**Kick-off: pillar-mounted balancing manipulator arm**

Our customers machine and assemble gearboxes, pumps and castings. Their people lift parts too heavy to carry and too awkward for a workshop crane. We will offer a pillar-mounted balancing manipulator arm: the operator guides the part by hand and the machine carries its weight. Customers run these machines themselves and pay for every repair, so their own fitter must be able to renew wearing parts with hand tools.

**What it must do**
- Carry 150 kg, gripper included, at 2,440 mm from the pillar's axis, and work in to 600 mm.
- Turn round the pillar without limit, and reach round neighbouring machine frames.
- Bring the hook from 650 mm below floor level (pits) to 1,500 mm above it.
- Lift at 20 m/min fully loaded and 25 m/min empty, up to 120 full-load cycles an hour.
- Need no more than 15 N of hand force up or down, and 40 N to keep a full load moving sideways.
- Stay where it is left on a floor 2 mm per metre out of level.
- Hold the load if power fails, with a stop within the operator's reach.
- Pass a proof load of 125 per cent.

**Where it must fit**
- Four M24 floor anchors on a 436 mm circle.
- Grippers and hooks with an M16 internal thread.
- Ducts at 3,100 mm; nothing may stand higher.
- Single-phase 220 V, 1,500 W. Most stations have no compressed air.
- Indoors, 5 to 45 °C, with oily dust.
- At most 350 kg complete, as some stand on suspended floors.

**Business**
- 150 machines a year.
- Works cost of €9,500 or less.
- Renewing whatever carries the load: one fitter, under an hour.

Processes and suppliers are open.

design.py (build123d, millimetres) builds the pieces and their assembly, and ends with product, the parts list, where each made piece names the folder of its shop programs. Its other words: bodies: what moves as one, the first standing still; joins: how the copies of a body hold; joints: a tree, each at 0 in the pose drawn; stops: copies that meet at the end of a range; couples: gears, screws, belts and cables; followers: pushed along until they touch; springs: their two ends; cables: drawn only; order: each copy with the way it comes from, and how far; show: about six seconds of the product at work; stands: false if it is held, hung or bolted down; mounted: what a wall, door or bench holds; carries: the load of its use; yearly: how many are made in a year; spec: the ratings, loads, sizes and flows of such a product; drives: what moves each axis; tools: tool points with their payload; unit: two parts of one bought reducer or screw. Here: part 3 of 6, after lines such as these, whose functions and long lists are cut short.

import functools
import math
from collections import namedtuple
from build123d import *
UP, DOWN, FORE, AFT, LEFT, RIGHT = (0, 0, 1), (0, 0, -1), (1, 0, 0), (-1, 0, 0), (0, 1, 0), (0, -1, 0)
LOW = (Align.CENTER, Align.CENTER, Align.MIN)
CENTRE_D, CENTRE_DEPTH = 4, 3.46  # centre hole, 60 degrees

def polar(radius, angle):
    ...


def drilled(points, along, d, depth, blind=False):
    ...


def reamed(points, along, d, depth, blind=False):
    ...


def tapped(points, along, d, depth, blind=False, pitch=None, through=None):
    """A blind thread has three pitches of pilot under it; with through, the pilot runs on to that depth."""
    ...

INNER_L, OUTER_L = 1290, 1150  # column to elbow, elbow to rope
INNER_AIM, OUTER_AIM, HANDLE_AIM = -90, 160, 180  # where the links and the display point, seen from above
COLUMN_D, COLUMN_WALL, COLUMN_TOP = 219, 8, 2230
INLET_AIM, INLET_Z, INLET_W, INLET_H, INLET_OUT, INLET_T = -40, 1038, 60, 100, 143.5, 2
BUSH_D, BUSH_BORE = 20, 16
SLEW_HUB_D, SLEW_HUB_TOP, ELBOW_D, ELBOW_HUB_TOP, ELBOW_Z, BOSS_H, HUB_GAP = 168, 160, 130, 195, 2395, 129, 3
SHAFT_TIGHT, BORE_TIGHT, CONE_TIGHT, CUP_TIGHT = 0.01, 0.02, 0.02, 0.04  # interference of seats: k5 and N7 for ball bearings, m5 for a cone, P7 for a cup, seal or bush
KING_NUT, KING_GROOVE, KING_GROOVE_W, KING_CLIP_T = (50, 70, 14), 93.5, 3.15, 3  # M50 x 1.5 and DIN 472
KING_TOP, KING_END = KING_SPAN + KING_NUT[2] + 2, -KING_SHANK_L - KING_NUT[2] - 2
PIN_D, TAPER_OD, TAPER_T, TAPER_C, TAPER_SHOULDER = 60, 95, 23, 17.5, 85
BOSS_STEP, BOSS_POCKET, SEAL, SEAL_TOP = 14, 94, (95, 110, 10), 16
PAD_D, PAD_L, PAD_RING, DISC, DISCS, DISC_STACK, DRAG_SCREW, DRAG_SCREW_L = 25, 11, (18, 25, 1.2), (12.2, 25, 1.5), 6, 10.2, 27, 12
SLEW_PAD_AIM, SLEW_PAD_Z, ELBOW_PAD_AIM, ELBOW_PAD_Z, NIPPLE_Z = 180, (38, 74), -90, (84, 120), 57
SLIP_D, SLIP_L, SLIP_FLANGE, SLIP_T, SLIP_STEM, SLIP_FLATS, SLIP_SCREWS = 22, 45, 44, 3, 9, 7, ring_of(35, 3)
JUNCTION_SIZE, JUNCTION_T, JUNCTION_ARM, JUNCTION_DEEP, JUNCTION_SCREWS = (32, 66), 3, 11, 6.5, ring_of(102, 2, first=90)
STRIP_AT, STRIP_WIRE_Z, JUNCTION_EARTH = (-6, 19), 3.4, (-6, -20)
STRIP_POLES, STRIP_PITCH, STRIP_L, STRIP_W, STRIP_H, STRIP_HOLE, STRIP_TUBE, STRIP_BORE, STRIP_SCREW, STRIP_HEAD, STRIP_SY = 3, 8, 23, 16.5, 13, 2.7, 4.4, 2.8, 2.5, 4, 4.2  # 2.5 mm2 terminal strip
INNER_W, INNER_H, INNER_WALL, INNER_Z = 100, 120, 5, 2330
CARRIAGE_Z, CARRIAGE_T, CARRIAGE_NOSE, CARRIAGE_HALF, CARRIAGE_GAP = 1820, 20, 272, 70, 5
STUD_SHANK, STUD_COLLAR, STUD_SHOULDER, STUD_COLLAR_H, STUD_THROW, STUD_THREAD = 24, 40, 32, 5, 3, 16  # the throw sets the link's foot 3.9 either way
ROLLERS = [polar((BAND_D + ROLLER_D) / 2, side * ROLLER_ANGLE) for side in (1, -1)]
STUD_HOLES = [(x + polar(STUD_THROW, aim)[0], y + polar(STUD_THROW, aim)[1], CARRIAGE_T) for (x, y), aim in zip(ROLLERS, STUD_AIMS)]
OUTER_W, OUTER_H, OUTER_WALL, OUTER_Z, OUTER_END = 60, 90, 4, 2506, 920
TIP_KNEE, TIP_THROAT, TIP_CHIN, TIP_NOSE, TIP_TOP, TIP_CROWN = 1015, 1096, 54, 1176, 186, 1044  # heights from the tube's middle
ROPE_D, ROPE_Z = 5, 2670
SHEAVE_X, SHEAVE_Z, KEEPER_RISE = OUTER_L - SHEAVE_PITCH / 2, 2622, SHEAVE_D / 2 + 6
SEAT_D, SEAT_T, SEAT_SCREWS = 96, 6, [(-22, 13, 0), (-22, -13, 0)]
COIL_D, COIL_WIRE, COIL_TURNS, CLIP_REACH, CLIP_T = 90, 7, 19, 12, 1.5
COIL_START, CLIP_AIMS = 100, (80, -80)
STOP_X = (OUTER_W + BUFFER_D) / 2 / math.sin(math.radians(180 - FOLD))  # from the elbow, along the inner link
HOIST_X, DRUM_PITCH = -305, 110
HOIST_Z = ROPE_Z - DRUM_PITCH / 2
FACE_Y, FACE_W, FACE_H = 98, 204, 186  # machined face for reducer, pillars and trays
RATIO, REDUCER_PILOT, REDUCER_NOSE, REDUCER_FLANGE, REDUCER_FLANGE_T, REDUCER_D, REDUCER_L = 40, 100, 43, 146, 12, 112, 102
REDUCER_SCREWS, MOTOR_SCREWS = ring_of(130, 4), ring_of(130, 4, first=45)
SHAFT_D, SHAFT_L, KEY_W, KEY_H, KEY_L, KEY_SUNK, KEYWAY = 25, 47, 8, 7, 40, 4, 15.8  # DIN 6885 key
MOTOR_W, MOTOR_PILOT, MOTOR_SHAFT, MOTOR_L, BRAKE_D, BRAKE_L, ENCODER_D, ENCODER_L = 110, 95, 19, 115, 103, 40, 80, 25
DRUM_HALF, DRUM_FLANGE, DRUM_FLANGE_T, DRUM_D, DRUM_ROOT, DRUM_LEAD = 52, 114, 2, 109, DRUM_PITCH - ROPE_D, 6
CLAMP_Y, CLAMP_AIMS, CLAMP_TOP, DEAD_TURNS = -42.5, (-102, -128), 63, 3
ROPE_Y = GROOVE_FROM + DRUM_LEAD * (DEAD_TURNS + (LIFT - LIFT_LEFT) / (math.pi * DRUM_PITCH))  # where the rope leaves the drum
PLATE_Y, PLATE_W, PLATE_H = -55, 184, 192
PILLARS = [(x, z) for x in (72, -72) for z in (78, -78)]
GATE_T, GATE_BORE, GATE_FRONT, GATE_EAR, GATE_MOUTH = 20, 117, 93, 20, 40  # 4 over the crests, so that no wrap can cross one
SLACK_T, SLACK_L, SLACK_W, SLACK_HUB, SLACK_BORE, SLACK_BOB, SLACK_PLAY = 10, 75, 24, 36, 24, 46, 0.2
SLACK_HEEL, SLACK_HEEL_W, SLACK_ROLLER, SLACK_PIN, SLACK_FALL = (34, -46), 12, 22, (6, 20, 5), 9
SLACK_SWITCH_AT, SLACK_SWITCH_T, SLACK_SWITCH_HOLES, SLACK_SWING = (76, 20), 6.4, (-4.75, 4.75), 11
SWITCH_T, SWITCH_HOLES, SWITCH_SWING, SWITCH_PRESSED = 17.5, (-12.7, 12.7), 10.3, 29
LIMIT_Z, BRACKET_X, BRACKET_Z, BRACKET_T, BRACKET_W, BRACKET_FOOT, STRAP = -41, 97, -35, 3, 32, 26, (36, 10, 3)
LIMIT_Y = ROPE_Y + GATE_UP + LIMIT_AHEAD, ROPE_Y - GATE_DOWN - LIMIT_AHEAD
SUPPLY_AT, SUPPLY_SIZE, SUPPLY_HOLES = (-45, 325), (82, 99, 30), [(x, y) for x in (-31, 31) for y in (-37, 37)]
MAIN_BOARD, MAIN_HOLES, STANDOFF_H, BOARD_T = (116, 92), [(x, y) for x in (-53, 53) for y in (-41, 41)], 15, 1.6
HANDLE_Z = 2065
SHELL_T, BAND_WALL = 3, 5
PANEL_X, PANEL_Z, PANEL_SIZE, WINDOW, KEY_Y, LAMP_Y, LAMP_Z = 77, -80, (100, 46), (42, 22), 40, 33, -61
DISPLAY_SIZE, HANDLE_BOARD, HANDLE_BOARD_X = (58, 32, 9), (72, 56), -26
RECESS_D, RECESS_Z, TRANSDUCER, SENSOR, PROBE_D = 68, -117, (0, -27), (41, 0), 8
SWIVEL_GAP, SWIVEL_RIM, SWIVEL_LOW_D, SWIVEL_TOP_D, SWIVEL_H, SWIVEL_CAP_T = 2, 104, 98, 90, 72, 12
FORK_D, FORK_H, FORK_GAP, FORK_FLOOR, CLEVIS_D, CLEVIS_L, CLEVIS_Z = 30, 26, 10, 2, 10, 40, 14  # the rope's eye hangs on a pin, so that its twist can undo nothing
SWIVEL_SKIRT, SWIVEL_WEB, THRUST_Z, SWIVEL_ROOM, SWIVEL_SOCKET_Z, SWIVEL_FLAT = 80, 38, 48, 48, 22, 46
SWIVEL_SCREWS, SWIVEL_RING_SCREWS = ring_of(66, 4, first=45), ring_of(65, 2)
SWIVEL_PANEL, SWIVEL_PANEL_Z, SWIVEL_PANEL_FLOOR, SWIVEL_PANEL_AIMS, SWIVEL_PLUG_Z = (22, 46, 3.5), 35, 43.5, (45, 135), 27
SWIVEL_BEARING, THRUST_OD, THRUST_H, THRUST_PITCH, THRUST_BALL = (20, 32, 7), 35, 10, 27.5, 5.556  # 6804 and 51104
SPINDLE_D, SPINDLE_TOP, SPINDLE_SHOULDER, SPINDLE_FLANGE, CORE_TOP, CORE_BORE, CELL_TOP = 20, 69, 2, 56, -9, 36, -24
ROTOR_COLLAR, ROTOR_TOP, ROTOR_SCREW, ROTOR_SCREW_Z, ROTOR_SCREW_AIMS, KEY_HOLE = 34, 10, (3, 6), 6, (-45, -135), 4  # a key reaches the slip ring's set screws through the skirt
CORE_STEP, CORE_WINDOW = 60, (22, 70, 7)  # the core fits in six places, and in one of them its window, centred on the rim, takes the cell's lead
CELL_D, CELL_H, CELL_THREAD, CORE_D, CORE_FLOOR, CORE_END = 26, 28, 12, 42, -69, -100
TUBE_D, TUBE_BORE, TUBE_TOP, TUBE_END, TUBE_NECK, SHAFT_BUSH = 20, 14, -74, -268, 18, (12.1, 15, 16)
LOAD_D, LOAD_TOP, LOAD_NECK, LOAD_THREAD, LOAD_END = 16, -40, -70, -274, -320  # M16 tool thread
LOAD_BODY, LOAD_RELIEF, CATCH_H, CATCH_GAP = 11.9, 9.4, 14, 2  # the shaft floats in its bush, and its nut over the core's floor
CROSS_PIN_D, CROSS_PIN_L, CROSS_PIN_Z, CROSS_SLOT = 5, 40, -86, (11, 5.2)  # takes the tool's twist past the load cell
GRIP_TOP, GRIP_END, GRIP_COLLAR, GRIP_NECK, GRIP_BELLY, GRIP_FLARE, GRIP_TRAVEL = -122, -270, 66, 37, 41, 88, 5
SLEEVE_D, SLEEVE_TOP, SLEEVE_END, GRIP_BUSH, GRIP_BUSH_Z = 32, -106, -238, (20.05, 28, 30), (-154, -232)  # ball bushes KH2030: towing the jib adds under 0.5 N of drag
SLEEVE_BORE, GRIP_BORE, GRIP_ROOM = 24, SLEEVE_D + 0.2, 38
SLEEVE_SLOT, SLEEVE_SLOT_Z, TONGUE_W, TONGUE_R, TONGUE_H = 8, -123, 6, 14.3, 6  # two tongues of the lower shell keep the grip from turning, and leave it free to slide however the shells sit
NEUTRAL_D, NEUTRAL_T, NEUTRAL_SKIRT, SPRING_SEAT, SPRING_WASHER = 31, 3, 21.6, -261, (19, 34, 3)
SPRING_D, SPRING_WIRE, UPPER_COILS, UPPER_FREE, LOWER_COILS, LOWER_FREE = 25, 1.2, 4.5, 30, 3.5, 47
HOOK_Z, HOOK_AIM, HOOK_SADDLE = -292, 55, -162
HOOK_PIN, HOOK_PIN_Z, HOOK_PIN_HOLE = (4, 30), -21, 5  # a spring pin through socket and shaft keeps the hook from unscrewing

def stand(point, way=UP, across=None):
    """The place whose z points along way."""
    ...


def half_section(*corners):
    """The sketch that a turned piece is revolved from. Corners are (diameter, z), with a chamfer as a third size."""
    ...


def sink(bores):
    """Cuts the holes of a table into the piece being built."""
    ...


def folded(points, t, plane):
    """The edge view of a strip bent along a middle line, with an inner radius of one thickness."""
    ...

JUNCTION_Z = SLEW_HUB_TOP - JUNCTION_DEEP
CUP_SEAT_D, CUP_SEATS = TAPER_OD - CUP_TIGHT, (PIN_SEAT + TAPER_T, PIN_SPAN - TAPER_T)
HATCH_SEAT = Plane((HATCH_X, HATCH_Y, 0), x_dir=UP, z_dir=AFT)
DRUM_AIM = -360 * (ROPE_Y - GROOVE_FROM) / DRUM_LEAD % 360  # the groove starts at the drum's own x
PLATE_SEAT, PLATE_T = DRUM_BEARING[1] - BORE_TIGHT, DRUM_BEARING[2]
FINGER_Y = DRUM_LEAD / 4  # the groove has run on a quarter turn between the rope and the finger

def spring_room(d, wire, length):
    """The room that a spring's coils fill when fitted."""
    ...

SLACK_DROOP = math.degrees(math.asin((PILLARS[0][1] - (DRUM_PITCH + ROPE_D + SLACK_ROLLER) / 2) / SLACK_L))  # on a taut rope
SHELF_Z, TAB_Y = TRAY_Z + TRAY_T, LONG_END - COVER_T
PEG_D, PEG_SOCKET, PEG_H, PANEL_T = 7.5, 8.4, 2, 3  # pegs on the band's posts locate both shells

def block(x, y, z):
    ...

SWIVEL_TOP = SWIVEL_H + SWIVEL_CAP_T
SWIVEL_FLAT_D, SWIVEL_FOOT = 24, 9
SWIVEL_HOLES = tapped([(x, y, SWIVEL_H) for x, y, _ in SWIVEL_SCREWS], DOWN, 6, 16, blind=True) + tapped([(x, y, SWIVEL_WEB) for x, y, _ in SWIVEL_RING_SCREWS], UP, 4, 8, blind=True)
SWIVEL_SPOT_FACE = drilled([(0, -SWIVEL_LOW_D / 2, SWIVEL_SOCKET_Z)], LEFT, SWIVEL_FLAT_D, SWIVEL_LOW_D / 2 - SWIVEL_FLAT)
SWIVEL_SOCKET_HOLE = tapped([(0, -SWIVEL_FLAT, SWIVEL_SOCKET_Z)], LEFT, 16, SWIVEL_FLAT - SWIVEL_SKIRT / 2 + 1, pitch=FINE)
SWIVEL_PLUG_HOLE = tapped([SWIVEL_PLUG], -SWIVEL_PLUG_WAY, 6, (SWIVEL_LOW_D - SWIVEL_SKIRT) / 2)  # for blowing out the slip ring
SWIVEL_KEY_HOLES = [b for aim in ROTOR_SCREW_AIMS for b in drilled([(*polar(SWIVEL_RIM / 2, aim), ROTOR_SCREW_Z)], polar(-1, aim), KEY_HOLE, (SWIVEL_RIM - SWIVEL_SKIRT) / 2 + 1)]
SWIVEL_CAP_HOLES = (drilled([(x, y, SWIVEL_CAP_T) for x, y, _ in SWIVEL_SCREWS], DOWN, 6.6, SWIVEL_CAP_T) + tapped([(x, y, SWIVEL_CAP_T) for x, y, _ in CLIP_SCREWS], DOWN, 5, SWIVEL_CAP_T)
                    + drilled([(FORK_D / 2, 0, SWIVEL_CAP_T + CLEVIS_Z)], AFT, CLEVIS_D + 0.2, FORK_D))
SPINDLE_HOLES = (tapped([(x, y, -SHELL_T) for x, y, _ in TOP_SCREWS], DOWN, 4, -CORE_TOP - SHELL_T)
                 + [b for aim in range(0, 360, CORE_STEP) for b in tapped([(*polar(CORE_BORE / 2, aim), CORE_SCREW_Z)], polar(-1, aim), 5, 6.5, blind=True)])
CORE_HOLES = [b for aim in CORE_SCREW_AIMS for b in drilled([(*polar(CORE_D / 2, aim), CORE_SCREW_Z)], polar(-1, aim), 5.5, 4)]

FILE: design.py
def make_swivel_body():
    seat, width = SWIVEL_BEARING[1] - BORE_TIGHT / 2, SWIVEL_BEARING[2]  # K7 for so thin a ring
    with BuildPart() as body:
        revolve(half_section((SWIVEL_SKIRT, SWIVEL_GAP, 0.5), (SWIVEL_RIM, SWIVEL_GAP, 1), (SWIVEL_RIM, 6), (SWIVEL_LOW_D, SWIVEL_FOOT), (SWIVEL_TOP_D, SWIVEL_H, 0.5), (SWIVEL_ROOM, SWIVEL_H, 0.5), (SWIVEL_ROOM, THRUST_Z + 3),
                             (THRUST_OD + 1, THRUST_Z + 3), (THRUST_OD + 1, THRUST_Z), (seat - 5, THRUST_Z), (seat - 5, SWIVEL_WEB + width), (seat, SWIVEL_WEB + width), (seat, SWIVEL_WEB, 0.5), (SWIVEL_SKIRT, SWIVEL_WEB)), Axis.Z)
        with BuildSketch(*[Plane.YZ.rotated((0, 0, aim)).offset(SWIVEL_PANEL_FLOOR) for aim in SWIVEL_PANEL_AIMS]):
            with Locations((0, SWIVEL_PANEL_Z)):
                RectangleRounded(*SWIVEL_PANEL)
        extrude(amount=10, mode=Mode.SUBTRACT)
        sink(SWIVEL_HOLES + SWIVEL_KEY_HOLES + SWIVEL_PLUG_HOLE + SWIVEL_SPOT_FACE + SWIVEL_SOCKET_HOLE)
    return body.part


def swivel_cap_section():
    spigot, top = SWIVEL_ROOM - 0.1, SWIVEL_CAP_T + FORK_H
    return half_section((0, -2), (spigot, -2, 0.5), (spigot, 0), (SEAT_D, 0, 1), (SEAT_D, SWIVEL_CAP_T, 0.5), (FORK_D, SWIVEL_CAP_T), (FORK_D, top, 1), (0, top))


def make_swivel_cap():
    """Its fork takes the rope's eye; the foot of the coiled cable lies round it."""
    with BuildPart() as cap:
        revolve(swivel_cap_section(), Axis.Z)
        with Locations((0, 0, SWIVEL_CAP_T + FORK_FLOOR)):
            Box(FORK_GAP, FORK_D + 2, FORK_H, align=LOW, mode=Mode.SUBTRACT)
        sink(SWIVEL_CAP_HOLES)
    return cap.part


def make_spindle():
    """M20 x 1 for the locknut above; a spigot for the core and M12 for the load cell below."""
    seat, nut, spigot, shoulder = SPINDLE_D + SHAFT_TIGHT, THRUST_Z + THRUST_H, CORE_BORE - 0.08, SPINDLE_D + 5
    with BuildPart() as spindle:
        revolve(half_section((0, CELL_TOP), (spigot, CELL_TOP, 1), (spigot, CORE_TOP), (SPINDLE_FLANGE, CORE_TOP, 0.5), (SPINDLE_FLANGE, -SHELL_T, 0.5),
                             (shoulder, -SHELL_T), (shoulder, SPINDLE_SHOULDER, 0.5), (seat, SPINDLE_SHOULDER), (seat, nut - 2), (SPINDLE_D - 1.6, nut - 2), (SPINDLE_D - 1.6, nut), (SPINDLE_D, nut),
                             (SPINDLE_D, SPINDLE_TOP, 0.8), (CENTRE_D, SPINDLE_TOP), (0, SPINDLE_TOP - CENTRE_DEPTH)), Axis.Z)
        sink(SPINDLE_HOLES + tapped([(0, 0, CELL_TOP)], UP, CELL_THREAD, 15, blind=True))
    return spindle.part


def core_section():
    seat, hole = TUBE_D - 0.05, CELL_THREAD + 1
    return half_section((seat, CORE_END, 0.5), (CORE_D, CORE_END, 0.5), (CORE_D, CORE_TOP, 0.3), (CORE_BORE, CORE_TOP, 0.6), (CORE_BORE, CORE_FLOOR), (hole, CORE_FLOOR), (hole, TUBE_TOP), (seat, TUBE_TOP))


def make_handle_core():
    """Sits on the spindle round the load cell, clocked by three screws, and holds the guide tube; its floor catches the load shaft if the cell breaks."""
    with BuildPart() as core:
        revolve(core_section(), Axis.Z)
        with BuildSketch(Plane.XZ):
            with Locations((0, CROSS_PIN_Z)):
                SlotOverall(*CROSS_SLOT, rotation=90)
        extrude(amount=CORE_D, both=True, mode=Mode.SUBTRACT)
        with BuildSketch(Plane.YZ):
            with Locations((0, CORE_TOP)):
                RectangleRounded(*CORE_WINDOW)
        extrude(amount=-CORE_D, mode=Mode.SUBTRACT)
        sink(CORE_HOLES)
    return core.part


UPPER_SEAT, LOWER_SEAT = GRIP_BUSH_Z[0] + GRIP_BUSH[2], SLEEVE_END - NEUTRAL_T  # where the springs bear on the upper bush and on the neutral ring
UPPER_L, LOWER_L = CORE_END - UPPER_SEAT, LOWER_SEAT - SPRING_SEAT
TUBE_HOLES = [b for side in (1, -1) for b in drilled([(0, side * TUBE_D / 2, CROSS_PIN_Z)], (0, -side, 0), CROSS_SLOT[0], TUBE_D / 2 - 2)]
LOAD_HOLES = (reamed([(0, LOAD_BODY / 2, CROSS_PIN_Z)], RIGHT, CROSS_PIN_D + 0.03, LOAD_BODY)
              + drilled([(*polar(LOAD_D / 2, HOOK_AIM + 90), HOOK_Z + HOOK_PIN_Z)], polar(-1, HOOK_AIM + 90), HOOK_PIN_HOLE, LOAD_D))


def make_guide_tube():
    """Hollow hardened shaft, ground as sold. Its shoulder is the grip's neutral; a bush in its end takes the hook's side pull off the load cell."""
    bush, shoulder = SHAFT_BUSH[1], TUBE_END + SHAFT_BUSH[2]  # H7; the bush is sold oversize
    clip = SPRING_SEAT - SPRING_WASHER[2]
    with BuildPart() as tube:
        revolve(half_section((TUBE_BORE, shoulder), (bush, shoulder), (bush, TUBE_END, 0.3), (TUBE_NECK, TUBE_END, 0.3), (TUBE_NECK, clip - 1.3), (17, clip - 1.3), (17, clip), (TUBE_NECK, clip),
                             (TUBE_NECK, SLEEVE_END), (TUBE_D, SLEEVE_END, 0.3), (TUBE_D, TUBE_TOP, 0.5), (TUBE_BORE, TUBE_TOP)), Axis.Z)
        sink(TUBE_HOLES)
    return tube.part


def make_load_shaft():
    """Goes in from below, and is turned in the cell until its cross hole shows in the core's slot; the cross pin then slides in by hand."""
    with BuildPart() as shaft:
        revolve(half_section((0, LOAD_END), (LOAD_D, LOAD_END, 1.5), (LOAD_D, LOAD_THREAD), (LOAD_BODY, LOAD_THREAD + 4), (LOAD_BODY, LOAD_NECK - 4), (LOAD_RELIEF, LOAD_NECK - 4), (LOAD_RELIEF, LOAD_NECK),
                             (CELL_THREAD, LOAD_NECK), (CELL_THREAD, LOAD_TOP, 1.3), (CENTRE_D, LOAD_TOP), (0, LOAD_TOP - CENTRE_DEPTH)), Axis.Z)
        sink(LOAD_HOLES)
    return shaft.part


def sleeve_section():
    seat, upper, lower = GRIP_BUSH[1] - CUP_TIGHT / 2, GRIP_BUSH_Z[0], GRIP_BUSH_Z[1] + GRIP_BUSH[2]
    return half_section((seat, SLEEVE_END, 0.3), (SLEEVE_D, SLEEVE_END, 0.3), (SLEEVE_D, SLEEVE_TOP, 0.3), (seat, SLEEVE_TOP, 0.3), (seat, upper), (SLEEVE_BORE, upper), (SLEEVE_BORE, lower), (seat, lower))


def make_grip_sleeve():
    with BuildPart() as sleeve:
        revolve(sleeve_section(), Axis.Z)
        with Locations((0, 0, SLEEVE_SLOT_Z)):
            Box(2 * SLEEVE_D, SLEEVE_SLOT, SLEEVE_D, align=LOW, mode=Mode.SUBTRACT)
    return sleeve.part


def make_neutral_ring():
    """Its face meets the tube's shoulder and the grip's sleeve alike; its skirt guides the spring and ends the way down."""
    bore, foot = TUBE_NECK + 0.2, SPRING_SEAT + GRIP_TRAVEL
    with BuildPart() as ring:
        revolve(half_section((bore, foot), (NEUTRAL_SKIRT, foot, 0.3), (NEUTRAL_SKIRT, LOWER_SEAT), (NEUTRAL_D, LOWER_SEAT), (NEUTRAL_D, SLEEVE_END), (bore, SLEEVE_END)), Axis.Z)
    return ring.part


def make_grip():
    """Its collar stops on the lower shell, the step in its flare on the spring's washer."""
    bore, step, room = GRIP_BORE / 2, SPRING_SEAT + GRIP_TRAVEL, GRIP_ROOM / 2
    with BuildPart() as grip:
        with BuildSketch(Plane.XZ):
            with BuildLine():
                Polyline((GRIP_FLARE / 2, GRIP_END + 5), (GRIP_FLARE / 2, GRIP_END + 2), (GRIP_FLARE / 2 - 2, GRIP_END), (room, GRIP_END), (room, step), (bore, step), (bore, GRIP_TOP),
                         (GRIP_COLLAR / 2, GRIP_TOP), (GRIP_COLLAR / 2, GRIP_TOP - 13))
                Spline((GRIP_COLLAR / 2, GRIP_TOP - 13), (GRIP_NECK / 2 + 5, GRIP_TOP - 22), (GRIP_NECK / 2 + 0.5, GRIP_TOP - 34), tangents=((-1, -1), (0, -1)))
                belly = ThreePointArc((GRIP_NECK / 2 + 0.5, GRIP_TOP - 34), (GRIP_BELLY / 2, (GRIP_TOP + GRIP_END) / 2), (GRIP_NECK / 2 + 0.5, GRIP_END + 30))
                Spline(belly @ 1, (GRIP_NECK / 2 + 7, GRIP_END + 14), (GRIP_FLARE / 2, GRIP_END + 5), tangents=((0, -1), (1, -0.5)))
            make_face()
        revolve(axis=Axis.Z)
        dimples = [belly @ (k / 11) for k in range(1, 11)]
        with Locations(*[(*polar(p.X + 0.7, aim), p.Y) for p in dimples for aim in range(22, 360, 45)]):
            Sphere(1.5, mode=Mode.SUBTRACT)
    return grip.part


def make_upper_spring():
    return spring_room(SPRING_D, SPRING_WIRE, UPPER_L)


def make_lower_spring():
    return spring_room(SPRING_D, SPRING_WIRE, LOWER_L)


# ---------------------------------------------------------------- bought parts, to their catalogue sizes
KEY_SIZE, SET_KEY_SIZE = {2: 1.5, 3: 2.5, 4: 3, 5: 4, 6: 5, 8: 6, 10: 8, 12: 10}, {3: 1.5, 10: 5, 27: 12}
WASHER = {4: (4.3, 9, 0.8), 10: (10.5, 20, 2), 12: (13, 24, 2.5), 24: (25, 44, 4)}  # ISO 7089
STUD_WASHER = 17, 40, 6  # DIN 7349: it bridges the stud's hole
CIRCLIP = {15: (14.3, 1, 3.6, 2.2, 3.3), 18: (17, 1.2, 3.9, 2.4, 3.6), 25: (23.9, 1.2, 4.4, 3, 4.2), 45: (42.5, 1.75, 6.7, 4.7, 5.6)}  # DIN 471: groove, thickness, lug, back, gap
SOCKET_FACE, SOCKET_TAIL, PLUG_IN, PLUG_TURN, PLUG_ARM, GLAND_H, GLAND_L = 4, 15, 4.5, 26, 29, 25, 8
MAINS_NOSE, MAINS_IN = 13, 8  # IEC 61076-2-111, S-coded: the inlet has the pins and the outer thread, the live lead the shrouded contacts and the nut
SWITCH_CASE, SWITCH_HINGE, SWITCH_LEVER, SWITCH_ROLLER, SWITCH_LIFT, SWITCH_TABS = (49, 24), (-22, 20.5, SWITCH_T / 2), 26.6, 9.5, 15.8, -8
SLACK_HINGE, SLACK_LEVER, SLACK_LIFT, SLACK_TABS = (-8.6, 7.6, SLACK_SWITCH_T / 2), 16, 12.5, -9.3
UNIT_FOOT, TERMINAL_L, TERMINAL_T, TOOTHED_WASHER, STRIP_DECK = 2, 17.8, 0.8, (5.3, 10, 0.6), 6.4
SWAGE_EYE, SWAGE_T, SWAGE_D, SWAGE_TO, CLEVIS_END = 22, 9, 8, 70, 4.5


def turned(*corners):
    with BuildPart() as part:
        revolve(half_section(*corners), Axis.Z)
    return part.part


def make_ring(bore, d, h):
    return turned((bore, 0), (d, 0), (d, h), (bore, h))


def with_hex_socket(part, af, top, depth):
    with BuildPart() as screw:
        add(part)
        with BuildSketch(Plane.XY.offset(top)):
            RegularPolygon(af / 2, 6, major_radius=False)
        extrude(amount=-depth, mode=Mode.SUBTRACT)
    return screw.part


def shank(d, length):
    return (0, -length), (d, -length, min(0.12 * d, 0.6)), (d, 0)


@functools.cache
def make_cap_screw(d, length):
    head = {2: 3.8, 4: 7, 5: 8.5, 6: 10, 8: 13, 10: 16, 12: 18}[d]
    return with_hex_socket(turned(*shank(d, length), (head, 0), (head, d, d / 10), (0, d)), KEY_SIZE[d], d, 0.55 * d)


@functools.cache
def make_button_screw(d, length):
    head, high = 1.9 * d, 0.55 * d
    return with_hex_socket(turned(*shank(d, length), (head, 0), (head, 0.15 * high), (0.9 * head, 0.4 * high), (0.4 * head, high), (0, high)), KEY_SIZE[d - 1], high, 0.55 * high)


@functools.cache
def make_pan_screw(d, length):
    head, high = {2.5: (5, 2.1), 2.9: (5.5, 2.4), 3: (5.6, 2.4)}[d]
    with BuildPart() as screw:
        revolve(half_section(*shank(d, length), (head, 0), (head, 0.45 * high), (d + 0.4, high), (0, high)), Axis.Z)
        with Locations((0, 0, high), Location((0, 0, high), 90)):
            Box(d, 0.7, d, mode=Mode.SUBTRACT)
    return screw.part


def make_set_screw(d, length):
    return with_hex_socket(turned(*shank(d, length), (0, 0)), SET_KEY_SIZE[d], 0, 0.4 * length)


@functools.cache
def make_nut(d, af, h):
    with BuildPart() as nut:
        with BuildSketch():
            RegularPolygon(af / 2, 6, major_radius=False)
        extrude(amount=h)
        lead = min(0.06 * af, h / 4)
        revolve(half_section((d, 0), (af - 0.1, 0), (1.17 * af, lead), (1.17 * af, h - lead), (af - 0.1, h), (d, h)), Axis.Z, mode=Mode.INTERSECT)
    return nut.part


@functools.cache
def make_lock_nut(d):
    af, h, collar, crown, top = {6: (10, 5.2, 9.4, 8, 7)}[d]
    with BuildPart() as nut:
        add(make_nut(d, af, h))
        revolve(half_section((d, h), (collar, h), (crown, top), (d, top)), Axis.Z)
    return nut.part


def make_flange_nut():
    with BuildPart() as nut:
        add(make_nut(12, 18, 12))
        revolve(half_section((12, 0), (26, 0), (26, 1.8), (17, 3.8), (17, 12), (15, CATCH_H), (12, CATCH_H)), Axis.Z)
    return nut.part


def make_shoulder_screw():
    d, length, m = SLACK_PIN
    return with_hex_socket(turned((0, -9.5), (m, -9.5, 0.5), (m, -2.4), (3.9, -2.4), (3.9, 0), (d, 0), (d, length), (10, length), (10, length + 4.5, 0.4), (0, length + 4.5)), 3, length + 4.5, 2.4)

def make_clevis_pin():
    with BuildPart() as pin:
        revolve(half_section((0, -CLEVIS_L), (CLEVIS_D, -CLEVIS_L, 1), (CLEVIS_D, 0), (18, 0), (18, 4, 1), (0, 4)), Axis.Z)
        sink(drilled([(0, CLEVIS_D / 2, CLEVIS_END - CLEVIS_L)], RIGHT, 3.2, CLEVIS_D))
    return pin.part


def make_split_pin():
    """From the foot of its eye; both legs are bent open beyond the clevis pin."""
    d, bend = 2.8, -CLEVIS_D - 0.4
    with BuildPart() as pin:
        revolve(half_section((0, bend), (d, bend), (d, 1), (0, 1)), Axis.Z)
        with Locations(stand((0, 0, 3.4), LEFT)):
            Cylinder(d, d)
            Cylinder(d / 2, d, mode=Mode.SUBTRACT)
        for side in (1, -1):
            with Locations(stand((0, 0, bend), (side * 1.7, 0, -1), LEFT)):
                Box(d - 0.8, d / 2, 9, align=LOW)
    return pin.part


def make_spring_pin():
    d, length = HOOK_PIN
    with BuildPart() as pin:
        revolve(half_section((d - 1.6, -length), (d, -length, 0.4), (d, 0, 0.4), (d - 1.6, 0)), Axis.Z)
        Box(0.5, d, 2 * length, align=(Align.CENTER, Align.MAX, Align.CENTER), mode=Mode.SUBTRACT)
    return pin.part


def make_slotted_nut(d, across, h):
    with BuildPart() as nut:
        revolve(half_section((d, 0), (across, 0, 1), (across, h, 1), (d, h)), Axis.Z)
        with PolarLocations(across / 2, 4):
            Box(across / 14, across / 10, 3 * h, mode=Mode.SUBTRACT)
    return nut.part


def make_rod(d, length):
    return turned(*shank(d, length), (0, 0))


def make_insert():
    return turned((4, -8), (5, -8), (5, 0), (4, 0))


def make_dowel(d, length):
    return turned((0, 0), (d, 0, 0.8), (d, length, 0.8), (0, length))


def make_circlip(d):
    groove, t, lug, back, gap = CIRCLIP[d]
    with BuildPart() as clip:
        with BuildSketch():
            with Locations((0, 0.2 * back)):
                Circle(groove / 2 + 0.8 * back)
            Rectangle(gap + 2 * lug, groove / 2 + lug, align=(Align.CENTER, Align.MAX))
            Circle(groove / 2 + lug, mode=Mode.INTERSECT)
            Circle(groove / 2, mode=Mode.SUBTRACT)
            Rectangle(gap, d, align=(Align.CENTER, Align.MAX), mode=Mode.SUBTRACT)
            with PolarLocations((groove + lug) / 2, 2, 270 - math.degrees((gap + lug) / (groove + lug)), 4 * math.degrees((gap + lug) / (groove + lug))):
                Circle(lug / 5, mode=Mode.SUBTRACT)
        extrude(amount=t)
    return clip.part


def make_inner_ring(bore, d, width):
    return make_ring(bore, bore + 0.32 * (d - bore), width)


def make_outer_ring(bore, d, width):
    inner = bore + 0.32 * (d - bore) + 0.1
    return turned((inner, 0.3), (d - 0.25 * (d - bore), 0.3), (d - 0.25 * (d - bore), 0), (d, 0), (d, width), (d - 0.25 * (d - bore), width), (d - 0.25 * (d - bore), width - 0.3), (inner, width - 0.3))


def make_bore_circlip():
    back, lug, gap = 7.6, 8.6, 11
    with BuildPart() as clip:
        with BuildSketch():
            Circle(KING_GROOVE / 2)
            with Locations((0, -0.2 * back)):
                Circle(KING_GROOVE / 2 - 0.8 * back, mode=Mode.SUBTRACT)
            aim = math.degrees((gap + lug) / (KING_GROOVE - lug))
            with PolarLocations((KING_GROOVE - lug) / 2, 2, 270 - aim, 4 * aim):
                Circle(0.48 * lug)
                Circle(lug / 5, mode=Mode.SUBTRACT)
            Rectangle(gap, KING_GROOVE, align=(Align.CENTER, Align.MAX), mode=Mode.SUBTRACT)
        extrude(amount=KING_CLIP_T)
    return clip.part


def make_drag_spring():
    """Discs laid alternately, as fitted; both ends of the stack bear on their outer edges."""
    (bore, d, t), step = DISC, DISC_STACK / DISCS
    low, high = (d, 0), (bore, step - t)
    disc = turned(low, (d, t), (bore + 1, step), (bore, step), high, (d - 1, 0))
    with BuildPart() as stack:
        for k in range(0, DISCS, 2):
            add([Pos(0, 0, k * step) * disc, Pos(0, 0, (k + 2) * step) * Rot(180, 0, 0) * disc])
    return stack.part


def make_taper_cup():
    return turned((80.6, 0), (TAPER_OD, 0, 1), (TAPER_OD, TAPER_C), (90.6, TAPER_C))


def make_taper_cone():
    with BuildPart() as cone:
        revolve(half_section((PIN_D, 0), (70.4, 0), (70.4, 3.6), (68, 3.6), (74.8, 18.2), (78, 18.2), (78, TAPER_T), (PIN_D, TAPER_T, 1.5)), Axis.Z)
        with Locations(*[Rot(0, 0, 15 * k + 7) * Pos(39.2, 0, 10.1) * Rot(0, 14.5, 0) for k in range(24)]):
            Cone(3.6, 4, 15)
    return cone.part


def make_shaft_seal():
    d, outside, h = SEAL
    return turned((d + 3.4, 0), (outside, 0, 0.7), (outside, h, 0.7), (outside - 3.6, h), (outside - 3.6, 2.4), (d + 5, 2.4), (d + 4.4, 4), (d + 7, 6.6), (d + 5, 9.5), (d + 4, 9.5), (d, 7.2), (d + 3, 2.4))


def make_thrust_washer(bore, d):
    with BuildPart() as washer:
        Cylinder(d / 2, (THRUST_H - 0.55 * THRUST_BALL) / 2, align=(Align.CENTER, Align.CENTER, Align.MIN))
        Cylinder(bore / 2, THRUST_H, mode=Mode.SUBTRACT)
        fillet(washer.edges().filter_by(GeomType.CIRCLE).group_by(Axis.Z)[0], 0.3)
        with Locations((0, 0, THRUST_H / 2 + 0.02 * THRUST_BALL - 0.02)):
            Torus(THRUST_PITCH / 2, 0.52 * THRUST_BALL, mode=Mode.SUBTRACT)
    return washer.part


def make_thrust_balls():
    """In their cage."""
    with BuildPart() as balls:
        Cylinder(THRUST_PITCH / 2 + 0.58 * THRUST_BALL, 0.35 * THRUST_BALL)
        Cylinder(THRUST_PITCH / 2 - 0.58 * THRUST_BALL, THRUST_H, mode=Mode.SUBTRACT)
        with PolarLocations(THRUST_PITCH / 2, 13):
            Sphere(THRUST_BALL / 2)
    return Pos(0, 0, THRUST_H / 2) * balls.part


def make_nipple():
    with BuildPart() as nipple:
        revolve(half_section(*shank(6, 5.5), (6, 3), (4.9, 4.4), (4.9, 5.8), (6.5, 6.8), (6.5, 7.9), (3.2, 10.5), (0, 10.5)), Axis.Z)
        with BuildSketch():
            RegularPolygon(3.5, 6, major_radius=False)
        extrude(amount=3)
    return nipple.part


def make_gland():
    with BuildPart() as gland:
        revolve(half_section((9, -GLAND_L), (16, -GLAND_L), (16, 0), (15.2, 0), (15.2, 5.5), (21.2, 5.5), (21.2, 19), (15.2, GLAND_H), (9, GLAND_H)), Axis.Z)
        add(make_nut(12, 19, 3.5))
    return gland.part


def make_cable_bush():
    d, bore, length = BUSH_D, BUSH_BORE, 10
    return turned((bore, -length), (d, -length, 0.5), (d, 0), (d + 4, 0), (d + 4, 2, 1), (bore, 2, 0.5))


def make_strip_housing():
    mid = 1.2 + STRIP_TUBE / 2
    with BuildPart() as housing:
        with BuildSketch():
            Rectangle(STRIP_L - 2, STRIP_HOLE + 2.4)  # the web that joins the poles
        extrude(amount=2.5)
        with GridLocations(STRIP_PITCH, 1, STRIP_POLES, 1):
            Box(STRIP_PITCH - 1, STRIP_W, mid + STRIP_TUBE / 2 + 0.8, align=(Align.CENTER, Align.CENTER, Align.MIN))
            with Locations((0, -STRIP_SY), (0, STRIP_SY)):
                Cylinder(STRIP_HEAD / 2 + 1.05, STRIP_H, align=(Align.CENTER, Align.CENTER, Align.MIN))
        with GridLocations(STRIP_PITCH, 1, STRIP_POLES - 1, 1):
            Cylinder(STRIP_HOLE / 2, 3 * STRIP_H, mode=Mode.SUBTRACT)  # for the fixing screws, whose heads sit between the towers
        with GridLocations(STRIP_PITCH, 1, STRIP_POLES, 1):
            with Locations(Location((0, 0, mid), (90, 0, 0))):
                Cylinder(STRIP_TUBE / 2 + 0.03, STRIP_W + 1, mode=Mode.SUBTRACT)
            with Locations((0, -STRIP_SY, mid), (0, STRIP_SY, mid)):
                Cylinder(STRIP_SCREW / 2 + 0.5, STRIP_H, align=(Align.CENTER, Align.CENTER, Align.MIN), mode=Mode.SUBTRACT)
            with Locations((0, -STRIP_SY, mid + STRIP_TUBE / 2), (0, STRIP_SY, mid + STRIP_TUBE / 2)):
                Cylinder(STRIP_HEAD / 2 + 0.25, STRIP_H, align=(Align.CENTER, Align.CENTER, Align.MIN), mode=Mode.SUBTRACT)  # room for the head to come down
    return housing.part


def make_strip_tubes():
    with BuildPart() as tubes:
        with GridLocations(STRIP_PITCH, 1, STRIP_POLES, 1):
            with Locations(Location((0, 0, 1.2 + STRIP_TUBE / 2), (90, 0, 0))):
                Cylinder(STRIP_TUBE / 2, STRIP_W - 4)
                Cylinder(STRIP_BORE / 2, STRIP_W, mode=Mode.SUBTRACT)
            with Locations((0, -STRIP_SY, 1.2 + STRIP_TUBE / 2), (0, STRIP_SY, 1.2 + STRIP_TUBE / 2)):
                Cylinder(STRIP_SCREW / 2 + 0.03, STRIP_H, align=(Align.CENTER, Align.CENTER, Align.MIN), mode=Mode.SUBTRACT)
    return tubes.part


def make_strip_screws():
    tip = 1.2 + STRIP_TUBE / 2 + STRIP_BORE / 2
    with BuildPart() as screws:
        with GridLocations(STRIP_PITCH, 1, STRIP_POLES, 1):
            with Locations((0, -STRIP_SY, tip), (0, STRIP_SY, tip)):
                Cylinder(STRIP_SCREW / 2, STRIP_H - 1.5 - tip, align=(Align.CENTER, Align.CENTER, Align.MIN))
            with Locations((0, -STRIP_SY, STRIP_H - 1.5), (0, STRIP_SY, STRIP_H - 1.5)):
                Cylinder(STRIP_HEAD / 2, 0.7 * STRIP_SCREW, align=(Align.CENTER, Align.CENTER, Align.MAX))
                Box(STRIP_HEAD + 1, 0.8, 1.8, mode=Mode.SUBTRACT)
    return screws.part


def make_socket():
    return turned((0, -SOCKET_TAIL), (16, -SOCKET_TAIL, 0.8), (16, 0), (20, 0), (20, SOCKET_FACE, 0.5), (12, SOCKET_FACE), (12, -5), (8.4, -5), (8.4, 3), (0, 3))


def make_mains_inlet():
    return turned((0, -SOCKET_TAIL), (16, -SOCKET_TAIL, 0.8), (16, 0), (20, 0), (20, SOCKET_FACE, 0.5), (12, SOCKET_FACE), (12, MAINS_NOSE, 0.5), (8.7, MAINS_NOSE), (8.7, SOCKET_FACE), (0, SOCKET_FACE))


def angled_plug(*face):
    """The corners of its mating face run from the axis outward; its cable leaves along x."""
    with BuildPart() as plug:
        revolve(half_section(*face, (20, 14, 0.5), (18, 14), (18, PLUG_TURN + 9.5, 3), (0, PLUG_TURN + 9.5)), Axis.Z)
        with Locations(stand((0, 0, PLUG_TURN), FORE)):
            Cone(8.5, 6, PLUG_ARM, align=LOW)
    return plug.part


def make_plug():
    return angled_plug((0, 8), (8.7, 8), (8.7, 0), (12, 0, 0.5), (12, 8.5), (20, 8.5, 0.5))


def make_mains_plug():
    return angled_plug((0, 1), (8.4, 1, 0.5), (8.4, MAINS_IN), (12, MAINS_IN), (12, 0), (20, 0, 0.5))


def make_port_cap():
    return turned((8.7, 0), (12, 0, 0.5), (12, 8.5), (22, 8.5), (22, 15, 1.5), (0, 15), (0, 8), (8.7, 8))


def make_ring_terminal():
    with BuildPart() as terminal:
        with BuildSketch():
            Circle(4.75)
            Rectangle(8, 3.4, align=(Align.MIN, Align.CENTER))
            Circle(2.65, mode=Mode.SUBTRACT)
        extrude(amount=TERMINAL_T)
        with Locations(stand((7.3, 0, 2.5), FORE)):
            Cylinder(2.45, TERMINAL_L - 7.3, align=LOW)
    return terminal.part


def make_mains_ring():
    with BuildPart() as body:
        revolve(half_section((0, -SLIP_L), (SLIP_D, -SLIP_L, 0.5), (SLIP_D, 0), (SLIP_FLANGE, 0), (SLIP_FLANGE, SLIP_T), (14.2, SLIP_T), (14.2, 4 - SLIP_L), (0, 4 - SLIP_L)), Axis.Z)
        sink(drilled(SLIP_SCREWS, UP, 3.4, SLIP_T))
    return body.part


SLIP_TOP = JUNCTION_Z + JUNCTION_T + 2


def make_mains_rotor():
    top = SLIP_TOP - KING_TOP
    with BuildPart() as rotor:
        revolve(half_section((0, 4.2 - SLIP_L), (14, 4.2 - SLIP_L), (14, SLIP_T + 2), (SLIP_STEM, SLIP_T + 2), (SLIP_STEM, top, 0.5), (0, top)), Axis.Z)
        with Locations(*[(0, side * (SLIP_FLATS / 2 + 1), top) for side in (1, -1)]):
            Box(SLIP_STEM, 2, 16, mode=Mode.SUBTRACT)
    return rotor.part


def make_signal_ring():
    with BuildPart() as body:
        revolve(half_section((27.2, ROTOR_TOP + 0.5), (56, ROTOR_TOP + 0.5, 0.5), (56, SWIVEL_WEB - 2), (74, SWIVEL_WEB - 2), (74, SWIVEL_WEB), (27.2, SWIVEL_WEB)), Axis.Z)
        sink(drilled([(x, y, SWIVEL_WEB) for x, y, _ in SWIVEL_RING_SCREWS], DOWN, 4.5, 2))
    return body.part


def make_signal_rotor():
    bore = SPINDLE_D + 0.05
    with BuildPart() as rotor:
        revolve(half_section((bore, SPINDLE_SHOULDER), (ROTOR_COLLAR, SPINDLE_SHOULDER), (ROTOR_COLLAR, ROTOR_TOP), (27, ROTOR_TOP), (27, SWIVEL_WEB - 2), (23.5, SWIVEL_WEB - 2), (23.5, SWIVEL_WEB),
                             (bore, SWIVEL_WEB)), Axis.Z)
        sink([b for aim in ROTOR_SCREW_AIMS for b in drilled([(*polar(ROTOR_COLLAR / 2, aim), ROTOR_SCREW_Z)], polar(-1, aim), ROTOR_SCREW[0], (ROTOR_COLLAR - bore) / 2 + 1)])
    return rotor.part


def motor_flange(z):
    with BuildSketch(Plane.XY.offset(z)) as flange:
        RectangleRounded(MOTOR_W, MOTOR_W, 9)
    return flange.sketch


def make_reducer_housing():
    """From the mounting face; z runs toward the motor."""
    t = REDUCER_FLANGE_T
    with BuildPart() as housing:
        revolve(half_section((0, -REDUCER_NOSE), (REDUCER_PILOT - 0.04, -REDUCER_NOSE, 1), (REDUCER_PILOT - 0.04, 0), (REDUCER_FLANGE, 0), (REDUCER_FLANGE, t, 1), (REDUCER_D, t), (REDUCER_D, REDUCER_L - 2 * t),
                             (MOTOR_W - 4, REDUCER_L - 2 * t), (MOTOR_W - 4, REDUCER_L), (0, REDUCER_L)), Axis.Z)
        extrude(motor_flange(REDUCER_L - t), amount=t)
        revolve(half_section((0, -REDUCER_NOSE), (40.1, -REDUCER_NOSE), (40.1, 5), (90, 5), (90, 59), (44, 59), (44, REDUCER_L - 4), (MOTOR_PILOT + 0.04, REDUCER_L - 4), (MOTOR_PILOT + 0.04, REDUCER_L), (0, REDUCER_L)),
                Axis.Z, mode=Mode.SUBTRACT)
        sink(drilled(REDUCER_SCREWS, UP, 9, t) + drilled([(x, y, REDUCER_L) for x, y, _ in MOTOR_SCREWS], DOWN, 8, t))
    return housing.part


SHAFT_SHOULDER = DRUM_HALF - FACE_Y
SHAFT_END, KEY_Z = SHAFT_SHOULDER - SHAFT_L, SHAFT_SHOULDER - SHAFT_L / 2


def make_key():
    with BuildPart() as key:
        with BuildSketch():
            SlotOverall(KEY_L, KEY_W)
        extrude(amount=KEY_H)
    return key.part


KEY_SEAT = stand((SHAFT_D / 2 - KEY_SUNK, 0, KEY_Z), FORE, UP)


def make_reducer_output():
    with BuildPart() as output:
        revolve(half_section((10, SHAFT_END), (SHAFT_D - 0.02, SHAFT_END, 1), (SHAFT_D - 0.02, SHAFT_SHOULDER), (40, SHAFT_SHOULDER), (40, 5.1), (88, 5.1), (88, 30), (0, 30), (0, SHAFT_END + 22), (10, SHAFT_END + 22)), Axis.Z)
        add(KEY_SEAT * make_key(), mode=Mode.SUBTRACT)
    return output.part


def make_reducer_input():
    with BuildPart() as sun:
        revolve(half_section((0, 30.1), (24, 30.1), (24, 40), (86, 40), (86, 58.9), (43.9, 58.9), (43.9, REDUCER_L - 5), (MOTOR_SHAFT, REDUCER_L - 5, 0.5), (MOTOR_SHAFT, 65), (0, 65)), Axis.Z)
        add(block((0, MOTOR_SHAFT / 2 + 2.8), (-3, 3), (65, REDUCER_L)), mode=Mode.SUBTRACT)
    return sun.part


def make_motor_stator():
    with BuildPart() as stator:
        extrude(motor_flange(0), amount=REDUCER_FLANGE_T)
        with BuildSketch() as body:
            Rectangle(MOTOR_W, MOTOR_W)
            chamfer(body.vertices(), 30)
        extrude(amount=MOTOR_L)
        Cylinder(MOTOR_PILOT / 2, 6)
        with Locations(stand((MOTOR_W / 2, 0, 30), FORE)):
            Cylinder(11, 10, align=LOW)
        revolve(half_section((0, -3), (20.1, -3), (20.1, 25), (66, 25), (66, 100), (20.1, 100), (20.1, MOTOR_L), (0, MOTOR_L)), Axis.Z, mode=Mode.SUBTRACT)
        sink(drilled(MOTOR_SCREWS, UP, 9, REDUCER_FLANGE_T))
    return stator.part


def make_motor_rotor():
    end = MOTOR_L + BRAKE_L + 10
    with BuildPart() as rotor:
        revolve(half_section((0, -35), (MOTOR_SHAFT, -35, 1), (MOTOR_SHAFT, -3), (20, -3), (20, 25.1), (65, 25.1), (65, 99.9), (20, 99.9), (20, MOTOR_L), (MOTOR_SHAFT, MOTOR_L), (MOTOR_SHAFT, end), (0, end)), Axis.Z)
        add(block((0, MOTOR_SHAFT / 2 + 2.5), (-3, 3), (-32, -7)))  # its 6 x 6 key
    return rotor.part


def make_motor_brake():
    return turned((MOTOR_SHAFT + 0.2, MOTOR_L), (BRAKE_D, MOTOR_L), (BRAKE_D, MOTOR_L + BRAKE_L, 2), (MOTOR_SHAFT + 0.2, MOTOR_L + BRAKE_L))


def make_motor_encoder():
    z = MOTOR_L + BRAKE_L
    return turned((MOTOR_SHAFT + 0.2, z), (ENCODER_D, z), (ENCODER_D, z + ENCODER_L, 4), (0, z + ENCODER_L), (0, z + 11), (MOTOR_SHAFT + 0.2, z + 11))


def make_rope_clamp():
    """x along the drum: a heel on one side of the screw, the rope under the other."""
    top = CLAMP_TOP - DRUM_ROOT / 2
    with BuildPart() as clamp:
        with BuildSketch(Plane.XZ):
            Polygon((-7, 0), (-4, 0), (-4, ROPE_D), (8.5, ROPE_D), (8.5, top - 2), (6.5, top), (-7, top), align=None)
        extrude(amount=10, both=True)
        sink(drilled([(0, 0, top)], DOWN, 6.6, top))
    return clamp.part


def make_switch_case():
    """From between its holes; two lugs carry the lever's pin."""
    (length, high), foot = SWITCH_CASE, SWITCH_TABS + 2
    with BuildPart() as case:
        with Locations((0, foot)):
            Box(length, high, SWITCH_T, align=(Align.CENTER, Align.MIN, Align.MIN))
        with Locations(*[(x, foot, SWITCH_T / 2) for x in (-20, 0, 20)]):
            Box(7, 4, 7)
        with Locations(SWITCH_HINGE):
            Box(5, 5.2, 10)
            Box(6, 5, 7, mode=Mode.SUBTRACT)
            Cylinder(1.05, 10, mode=Mode.SUBTRACT)
        sink(drilled([(x, 0, 0) for x in SWITCH_HOLES], UP, 4.2, SWITCH_T))
    return case.part


def make_limit_lever():
    with BuildPart() as lever:
        with Locations(Location(SWITCH_HINGE, SWITCH_LIFT)):
            Cylinder(1, 10)
            Box(SWITCH_LEVER, 1, 6, align=(Align.MIN, Align.CENTER, Align.CENTER))
            with Locations((SWITCH_LEVER, 0)):
                Cylinder(SWITCH_ROLLER / 2, 4)
    return lever.part


def make_slack_switch():
    with BuildPart() as case:
        with Locations((0, 2.2)):
            Box(19.8, 10.2, SLACK_SWITCH_T, align=LOW)
        with Locations(*[(x, -6.1, SLACK_SWITCH_T / 2) for x in (-8, 0.8, 8)]):
            Box(0.5, 6.4, 3.2)
        with Locations(SLACK_HINGE):
            Cylinder(0.65, 3.8, mode=Mode.SUBTRACT)
        sink(drilled([(x, 0, 0) for x in SLACK_SWITCH_HOLES], UP, 2.35, SLACK_SWITCH_T))
    return case.part


def make_slack_lever():
    with BuildPart() as lever:
        with Locations(Location(SLACK_HINGE, SLACK_LIFT)):
            Cylinder(0.6, 3.6)
            Box(SLACK_LEVER, 0.3, 3.6, align=(Align.MIN, Align.CENTER, Align.CENTER))
    return lever.part


def make_unit(size, holes, fins=0):
    """A cased unit on a foot plate, with a row of terminals let into each end."""
    w, length, h = size
    with BuildPart() as unit:
        Box(w, length, h, align=LOW)
        fillet(unit.edges().filter_by(Axis.Y).group_by(Axis.Z)[-1], 2)
        Box(w, 2 * max(y for _, y in holes) + 10, UNIT_FOOT, align=LOW)
        with Locations((0, 0, h)):
            with GridLocations(9, length, int(w // 12), 2):
                Box(6, 12, 10, mode=Mode.SUBTRACT)
            if fins:
                with GridLocations(w / (fins + 1), 0, fins, 1):
                    Box(w / (fins + 1) - 2, length - 30, h / 2, mode=Mode.SUBTRACT)
        sink(drilled([(x, y, 0) for x, y in holes], UP, 4.5, UNIT_FOOT))
    return unit.part


def make_supply():
    w, length, h = SUPPLY_SIZE
    with BuildPart() as supply:
        Box(w, length, h, align=LOW)
        with Locations((0, -length / 2, h)):
            Box(w, 34, 26, mode=Mode.SUBTRACT)
        with Locations((0, 8.5, h)):
            with GridLocations(9, 9, 6, 6):
                Cylinder(2, 2, mode=Mode.SUBTRACT)
        sink(drilled([(x, y, 0) for x, y in SUPPLY_HOLES], UP, 3, 4))
    return supply.part


def make_standoff():
    with BuildPart() as standoff:
        with BuildSketch():
            RegularPolygon(2.75, 6, major_radius=False)
        extrude(amount=STANDOFF_H)
        revolve(half_section(*shank(3, 6), (0, 0)), Axis.Z)
        sink(drilled([(0, 0, STANDOFF_H)], DOWN, 3, 6))
    return standoff.part


COIL_TOP, COIL_FOOT = OUTER_Z + TIP_CHIN - SEAT_T - COIL_WIRE / 2 - HANDLE_Z, SWIVEL_TOP + COIL_WIRE / 2
COIL_FLAT = 2 * COIL_START  # each end lies flat under its two clips
COIL_SWEEP = 360 * COIL_TURNS + COIL_FLAT


def coil_point(angle):
    """Its own weight opens the upper turns and closes the lower ones."""
    t = min(max((angle - COIL_FLAT) / (COIL_SWEEP - 2 * COIL_FLAT), 0), 1)
    return Vector(*polar(COIL_D / 2, COIL_START - angle), COIL_TOP - (COIL_TOP - COIL_FOOT) * (t + 0.12 * t * (1 - t)))


def make_coil():
    halves = 2 * COIL_TURNS + 1
    step = COIL_SWEEP / halves / 5
    rate = [(coil_point(5 * k * step + 1) - coil_point(5 * k * step - 1)) * step / 2 for k in range(halves + 1)]
    path = Wire([Edge.make_spline([coil_point((5 * k + j) * step) for j in range(6)], rate[k:k + 2], parameters=list(range(6)), scale=False) for k in range(halves)])
    return Solid.sweep(Face(Wire.make_circle(COIL_WIRE / 2, Plane(coil_point(0), z_dir=rate[0]))), path)


def make_coil_clip():
    over = COIL_WIRE - 0.4 + CLIP_T / 2
    with BuildPart() as clip:
        riser = CLIP_REACH - (COIL_WIRE + CLIP_T) / 2 - 0.3
        extrude(folded([(-5, CLIP_T / 2), (riser, CLIP_T / 2), (riser, over), (CLIP_REACH + 2.5, over)], CLIP_T, Plane.XZ), amount=5, both=True)
        sink(drilled([(0, 0, 0)], UP, 5.3, CLIP_T))
    return clip.part


def make_rope_terminal():
    """From the middle of its eye."""
    with BuildPart() as terminal:
        revolve(half_section((0, 0), (SWAGE_D, 0), (SWAGE_D, SWAGE_TO, 1), (ROPE_D + 0.2, SWAGE_TO), (ROPE_D + 0.2, SWAGE_TO - 10), (0, SWAGE_TO - 10)), Axis.Z)
        with Locations(stand((0, 0, 0), FORE)):
            Cylinder(SWAGE_EYE / 2, SWAGE_T)
            Cylinder(CLEVIS_D / 2 + 0.1, SWAGE_T, mode=Mode.SUBTRACT)
    return terminal.part


def make_load_cell():
    low = -CELL_H
    return turned((0, 12), (CELL_THREAD, 12, 0.6), (CELL_THREAD, 0), (CELL_D, 0, 1), (CELL_D, low, 1), (CELL_THREAD, low), (CELL_THREAD, low + 14), (0, low + 14))


PROBE_L, PROBE_ROD, PROBE_STROKE = 36, 3, 12


def make_transducer():
    return turned((PROBE_ROD + 0.1, 0), (PROBE_D, 0, 0.3), (PROBE_D, PROBE_L, 0.5), (0, PROBE_L), (0, PROBE_L - 6), (PROBE_ROD + 0.1, PROBE_L - 6))


def make_display():
    w, h, t = DISPLAY_SIZE
    with BuildPart() as display:
        Box(w, h, t, align=(Align.CENTER, Align.CENTER, Align.MAX))
        Box(WINDOW[0] - 3, WINDOW[1] - 3, PANEL_T - 1, align=LOW)
    return display.part


def make_key_button():
    return turned((0, -23), (5.5, -23), (5.5, -18), (10, -18), (10, -12), (12, -12), (12, 0), (14, 0), (14, 1.5, 0.8), (9.2, 1.5), (9.2, 1), (9, 1), (9, 1.8, 0.2), (0, 1.8))


def make_lamp():
    with BuildPart() as lamp:
        revolve(half_section((0, 0), (3.8, 0), (3.8, 1), (3, 1), (3, 5.2, 1.1), (0, 5.2)), Axis.Z)
        with Locations((1.25, 0, -2), (-1.25, 0, -2)):
            Box(0.5, 0.5, 4)
    return lamp.part


STOP_DEEP = 28


def make_stop_body():
    return turned((0, -STOP_DEEP), (15, -STOP_DEEP, 1), (15, -10), (16, -10), (16, 0), (20, 0), (20, 4, 0.5), (12, 4), (12, 12), (0, 12))


def make_stop_head():
    with BuildPart() as head:
        revolve(half_section((12.1, 8), (22, 8), (26, 11), (26, 20), (0, 20), (0, 12), (12.1, 12)), Axis.Z)
        fillet(head.edges().group_by(Axis.Z)[-1], 5)
        with Locations((0, 0, 20)):
            Torus(7, 0.6, mode=Mode.SUBTRACT)
    return head.part


BAIL_NUT, BAIL_END, HOOK_WIRE, HOOK_THROAT = 36, -92, 18, 32


def make_hook_bail():
    """A threaded sleeve on a stirrup, whose foot carries the hook's shank."""
    with BuildPart() as bail:
        with BuildSketch(Plane.XZ):
            with Locations((0, (BAIL_END - BAIL_NUT) / 2 + 3)):
                Ellipse(25, (-BAIL_END - BAIL_NUT) / 2 + 3)
                Ellipse(15, 19, mode=Mode.SUBTRACT)
        extrude(amount=6, both=True)
        fillet(bail.edges().filter_by(GeomType.ELLIPSE), 4)
        revolve(half_section((0, 0), (28, 0, 1.5), (30, -BAIL_NUT / 2), (26, -BAIL_NUT - 4, 2), (0, -BAIL_NUT - 4)), Axis.Z)
        revolve(half_section((0, BAIL_END - 2), (26, BAIL_END - 2, 2), (26, BAIL_END + 16, 2), (0, BAIL_END + 16)), Axis.Z)
        sink(drilled([(0, 0, 0)], DOWN, LOAD_D, BAIL_NUT - 4) + drilled([(0, 0, BAIL_END + 16)], DOWN, 12.2, 18) + drilled([(0, HOOK_PIN[1] / 2, HOOK_PIN_Z)], RIGHT, *HOOK_PIN))
    return bail.part


HOOK_BEND = (HOOK_THROAT + HOOK_WIRE) / 2
HOOK_MIDDLE = HOOK_SADDLE + HOOK_THROAT / 2
HOOK_TIP = HOOK_BEND + 1, HOOK_MIDDLE + 16


def make_hook():
    neck = BAIL_END - 3
    spots = [((0, neck), 270, 16), ((-9, neck - 20), 232, 16), ((-HOOK_BEND, HOOK_MIDDLE), 270, HOOK_WIRE + 2), *[((x, HOOK_MIDDLE + z), a + 90, HOOK_WIRE) for a in (225, 270, 315) for x, z in [polar(HOOK_BEND, a)]],
             ((HOOK_BEND - 1, HOOK_MIDDLE), 88, 13), (HOOK_TIP, 75, 7)]
    wires = [Wire.make_circle(d / 2, Plane((x, 0, z), x_dir=LEFT, z_dir=(polar(1, aim)[0], 0, polar(1, aim)[1]))) for (x, z), aim, d in spots]
    with BuildPart() as hook:
        add(Solid.make_loft(wires))
        revolve(half_section((0, neck - 2), (12, neck - 2), (12, BAIL_END + 16), (18, BAIL_END + 16), (18, BAIL_END + 23, 2), (0, BAIL_END + 23)), Axis.Z)
    return hook.part


def make_hook_latch():
    with BuildPart() as latch:
        with BuildSketch(Plane.XZ):
            Polygon((7.9, BAIL_END - 8), (9.4, BAIL_END - 8), (HOOK_TIP[0] - 3.6, HOOK_TIP[1]), (HOOK_TIP[0] - 5.1, HOOK_TIP[1]), align=None)
        extrude(amount=4, both=True)
    return latch.part

# ---------------------------------------------------------------- places
OVER = Rot(180, 0, 0)
WORLD = Location()
KING, INLET = Pos(0, 0, COLUMN_TOP), Rot(0, 0, INLET_AIM) * Pos(0, 0, INLET_Z)
INNER = Rot(0, 0, INNER_AIM)
OUTER = Pos(*polar(INNER_L, INNER_AIM)) * Rot(0, 0, OUTER_AIM)
SLEW, BOSS, ELBOW = INNER * KING, INNER * Pos(INNER_L, 0, ELBOW_Z), OUTER * Pos(0, 0, ELBOW_Z)
DOMES = [SLEW * Pos(0, 0, SLEW_HUB_TOP), ELBOW * Pos(0, 0, ELBOW_HUB_TOP) * Rot(0, 0, -90)]
RACES = [Pos(0, 0, CUP_SEATS[0]) * OVER, Pos(0, 0, CUP_SEATS[1])]  # back to back
DRAGS = [hub * Rot(0, 0, aim) * stand((0, 0, z), FORE, LEFT) for hub, aim, pads in ((SLEW, SLEW_PAD_AIM, SLEW_PAD_Z), (ELBOW, ELBOW_PAD_AIM, ELBOW_PAD_Z)) for z in pads]
JUNCTION = SLEW * Pos(0, 0, JUNCTION_Z)
STRIP = JUNCTION * Pos(*STRIP_AT, JUNCTION_T) * Rot(0, 0, 90)
CARRIAGE = INNER * Pos(0, 0, CARRIAGE_Z)
WHEELS = [CARRIAGE * Pos(x, y, STUD_COLLAR_H) for x, y in ROLLERS]
STUD_FEET = [CARRIAGE * stand((x, y, -CARRIAGE_T), DOWN) for x, y, _ in STUD_HOLES]
POST = INNER * Pos(INNER_L - STOP_X, 0, INNER_Z + INNER_H / 2)
ARM = OUTER * Pos(0, 0, OUTER_Z)
SHEAVE, SEAT = OUTER * stand((SHEAVE_X, 0, SHEAVE_Z), LEFT, FORE), ARM * Pos(OUTER_L, 0, TIP_CHIN)
KEEPER = OUTER * stand((SHEAVE_X, 0, SHEAVE_Z + KEEPER_RISE), LEFT, FORE)
HOIST = OUTER * Pos(HOIST_X, 0, HOIST_Z)
GEAR, DRUM = HOIST * stand((0, FACE_Y, 0), LEFT, FORE), HOIST * stand((0, 0, 0), LEFT, UP) * Rot(0, 0, DRUM_AIM)
MOTOR, OUTPUT = GEAR * Pos(0, 0, REDUCER_L), DRUM * Pos(0, 0, FACE_Y)
PLATE, GATE = HOIST * stand((0, PLATE_Y, 0), RIGHT, FORE), HOIST * stand((0, ROPE_Y, 0), RIGHT, FORE)
BOARD = PLATE * Pos(0, 0, PLATE_T + STANDOFF_H)
CLAMPS = [DRUM * stand((*polar(DRUM_ROOT / 2, aim), CLAMP_Y), (*polar(1, aim), 0), UP) for aim in CLAMP_AIMS]
SWITCHES = [HOIST * stand((BRACKET_X - SWITCH_T, LIMIT_Y[0], LIMIT_Z), FORE, LEFT), HOIST * stand((BRACKET_X, LIMIT_Y[1], LIMIT_Z), AFT, RIGHT)]
SLACK_SWITCH = HOIST * stand((SLACK_SWITCH_AT[0], ROPE_Y + GATE_T / 2, SLACK_SWITCH_AT[1]), LEFT, UP)
SLACK = GATE * Pos(*PILLARS[0], -GATE_T / 2 - SLACK_PLAY - SLACK_T) * Rot(0, 0, -SLACK_DROOP)
SLACK_AXLE = SLACK * Pos(SLACK_L, 0, SLACK_T)
FINGER, HATCH = GATE * stand((0, 0, -FINGER_Y), FORE), HOIST * HATCH_SEAT.location
UPPER_SHELF, LOWER_SHELF = HOIST * Pos(0, 0, SHELF_Z), HOIST * Pos(0, 0, -SHELF_Z)
UNDER = Rot(0, 180, 0)
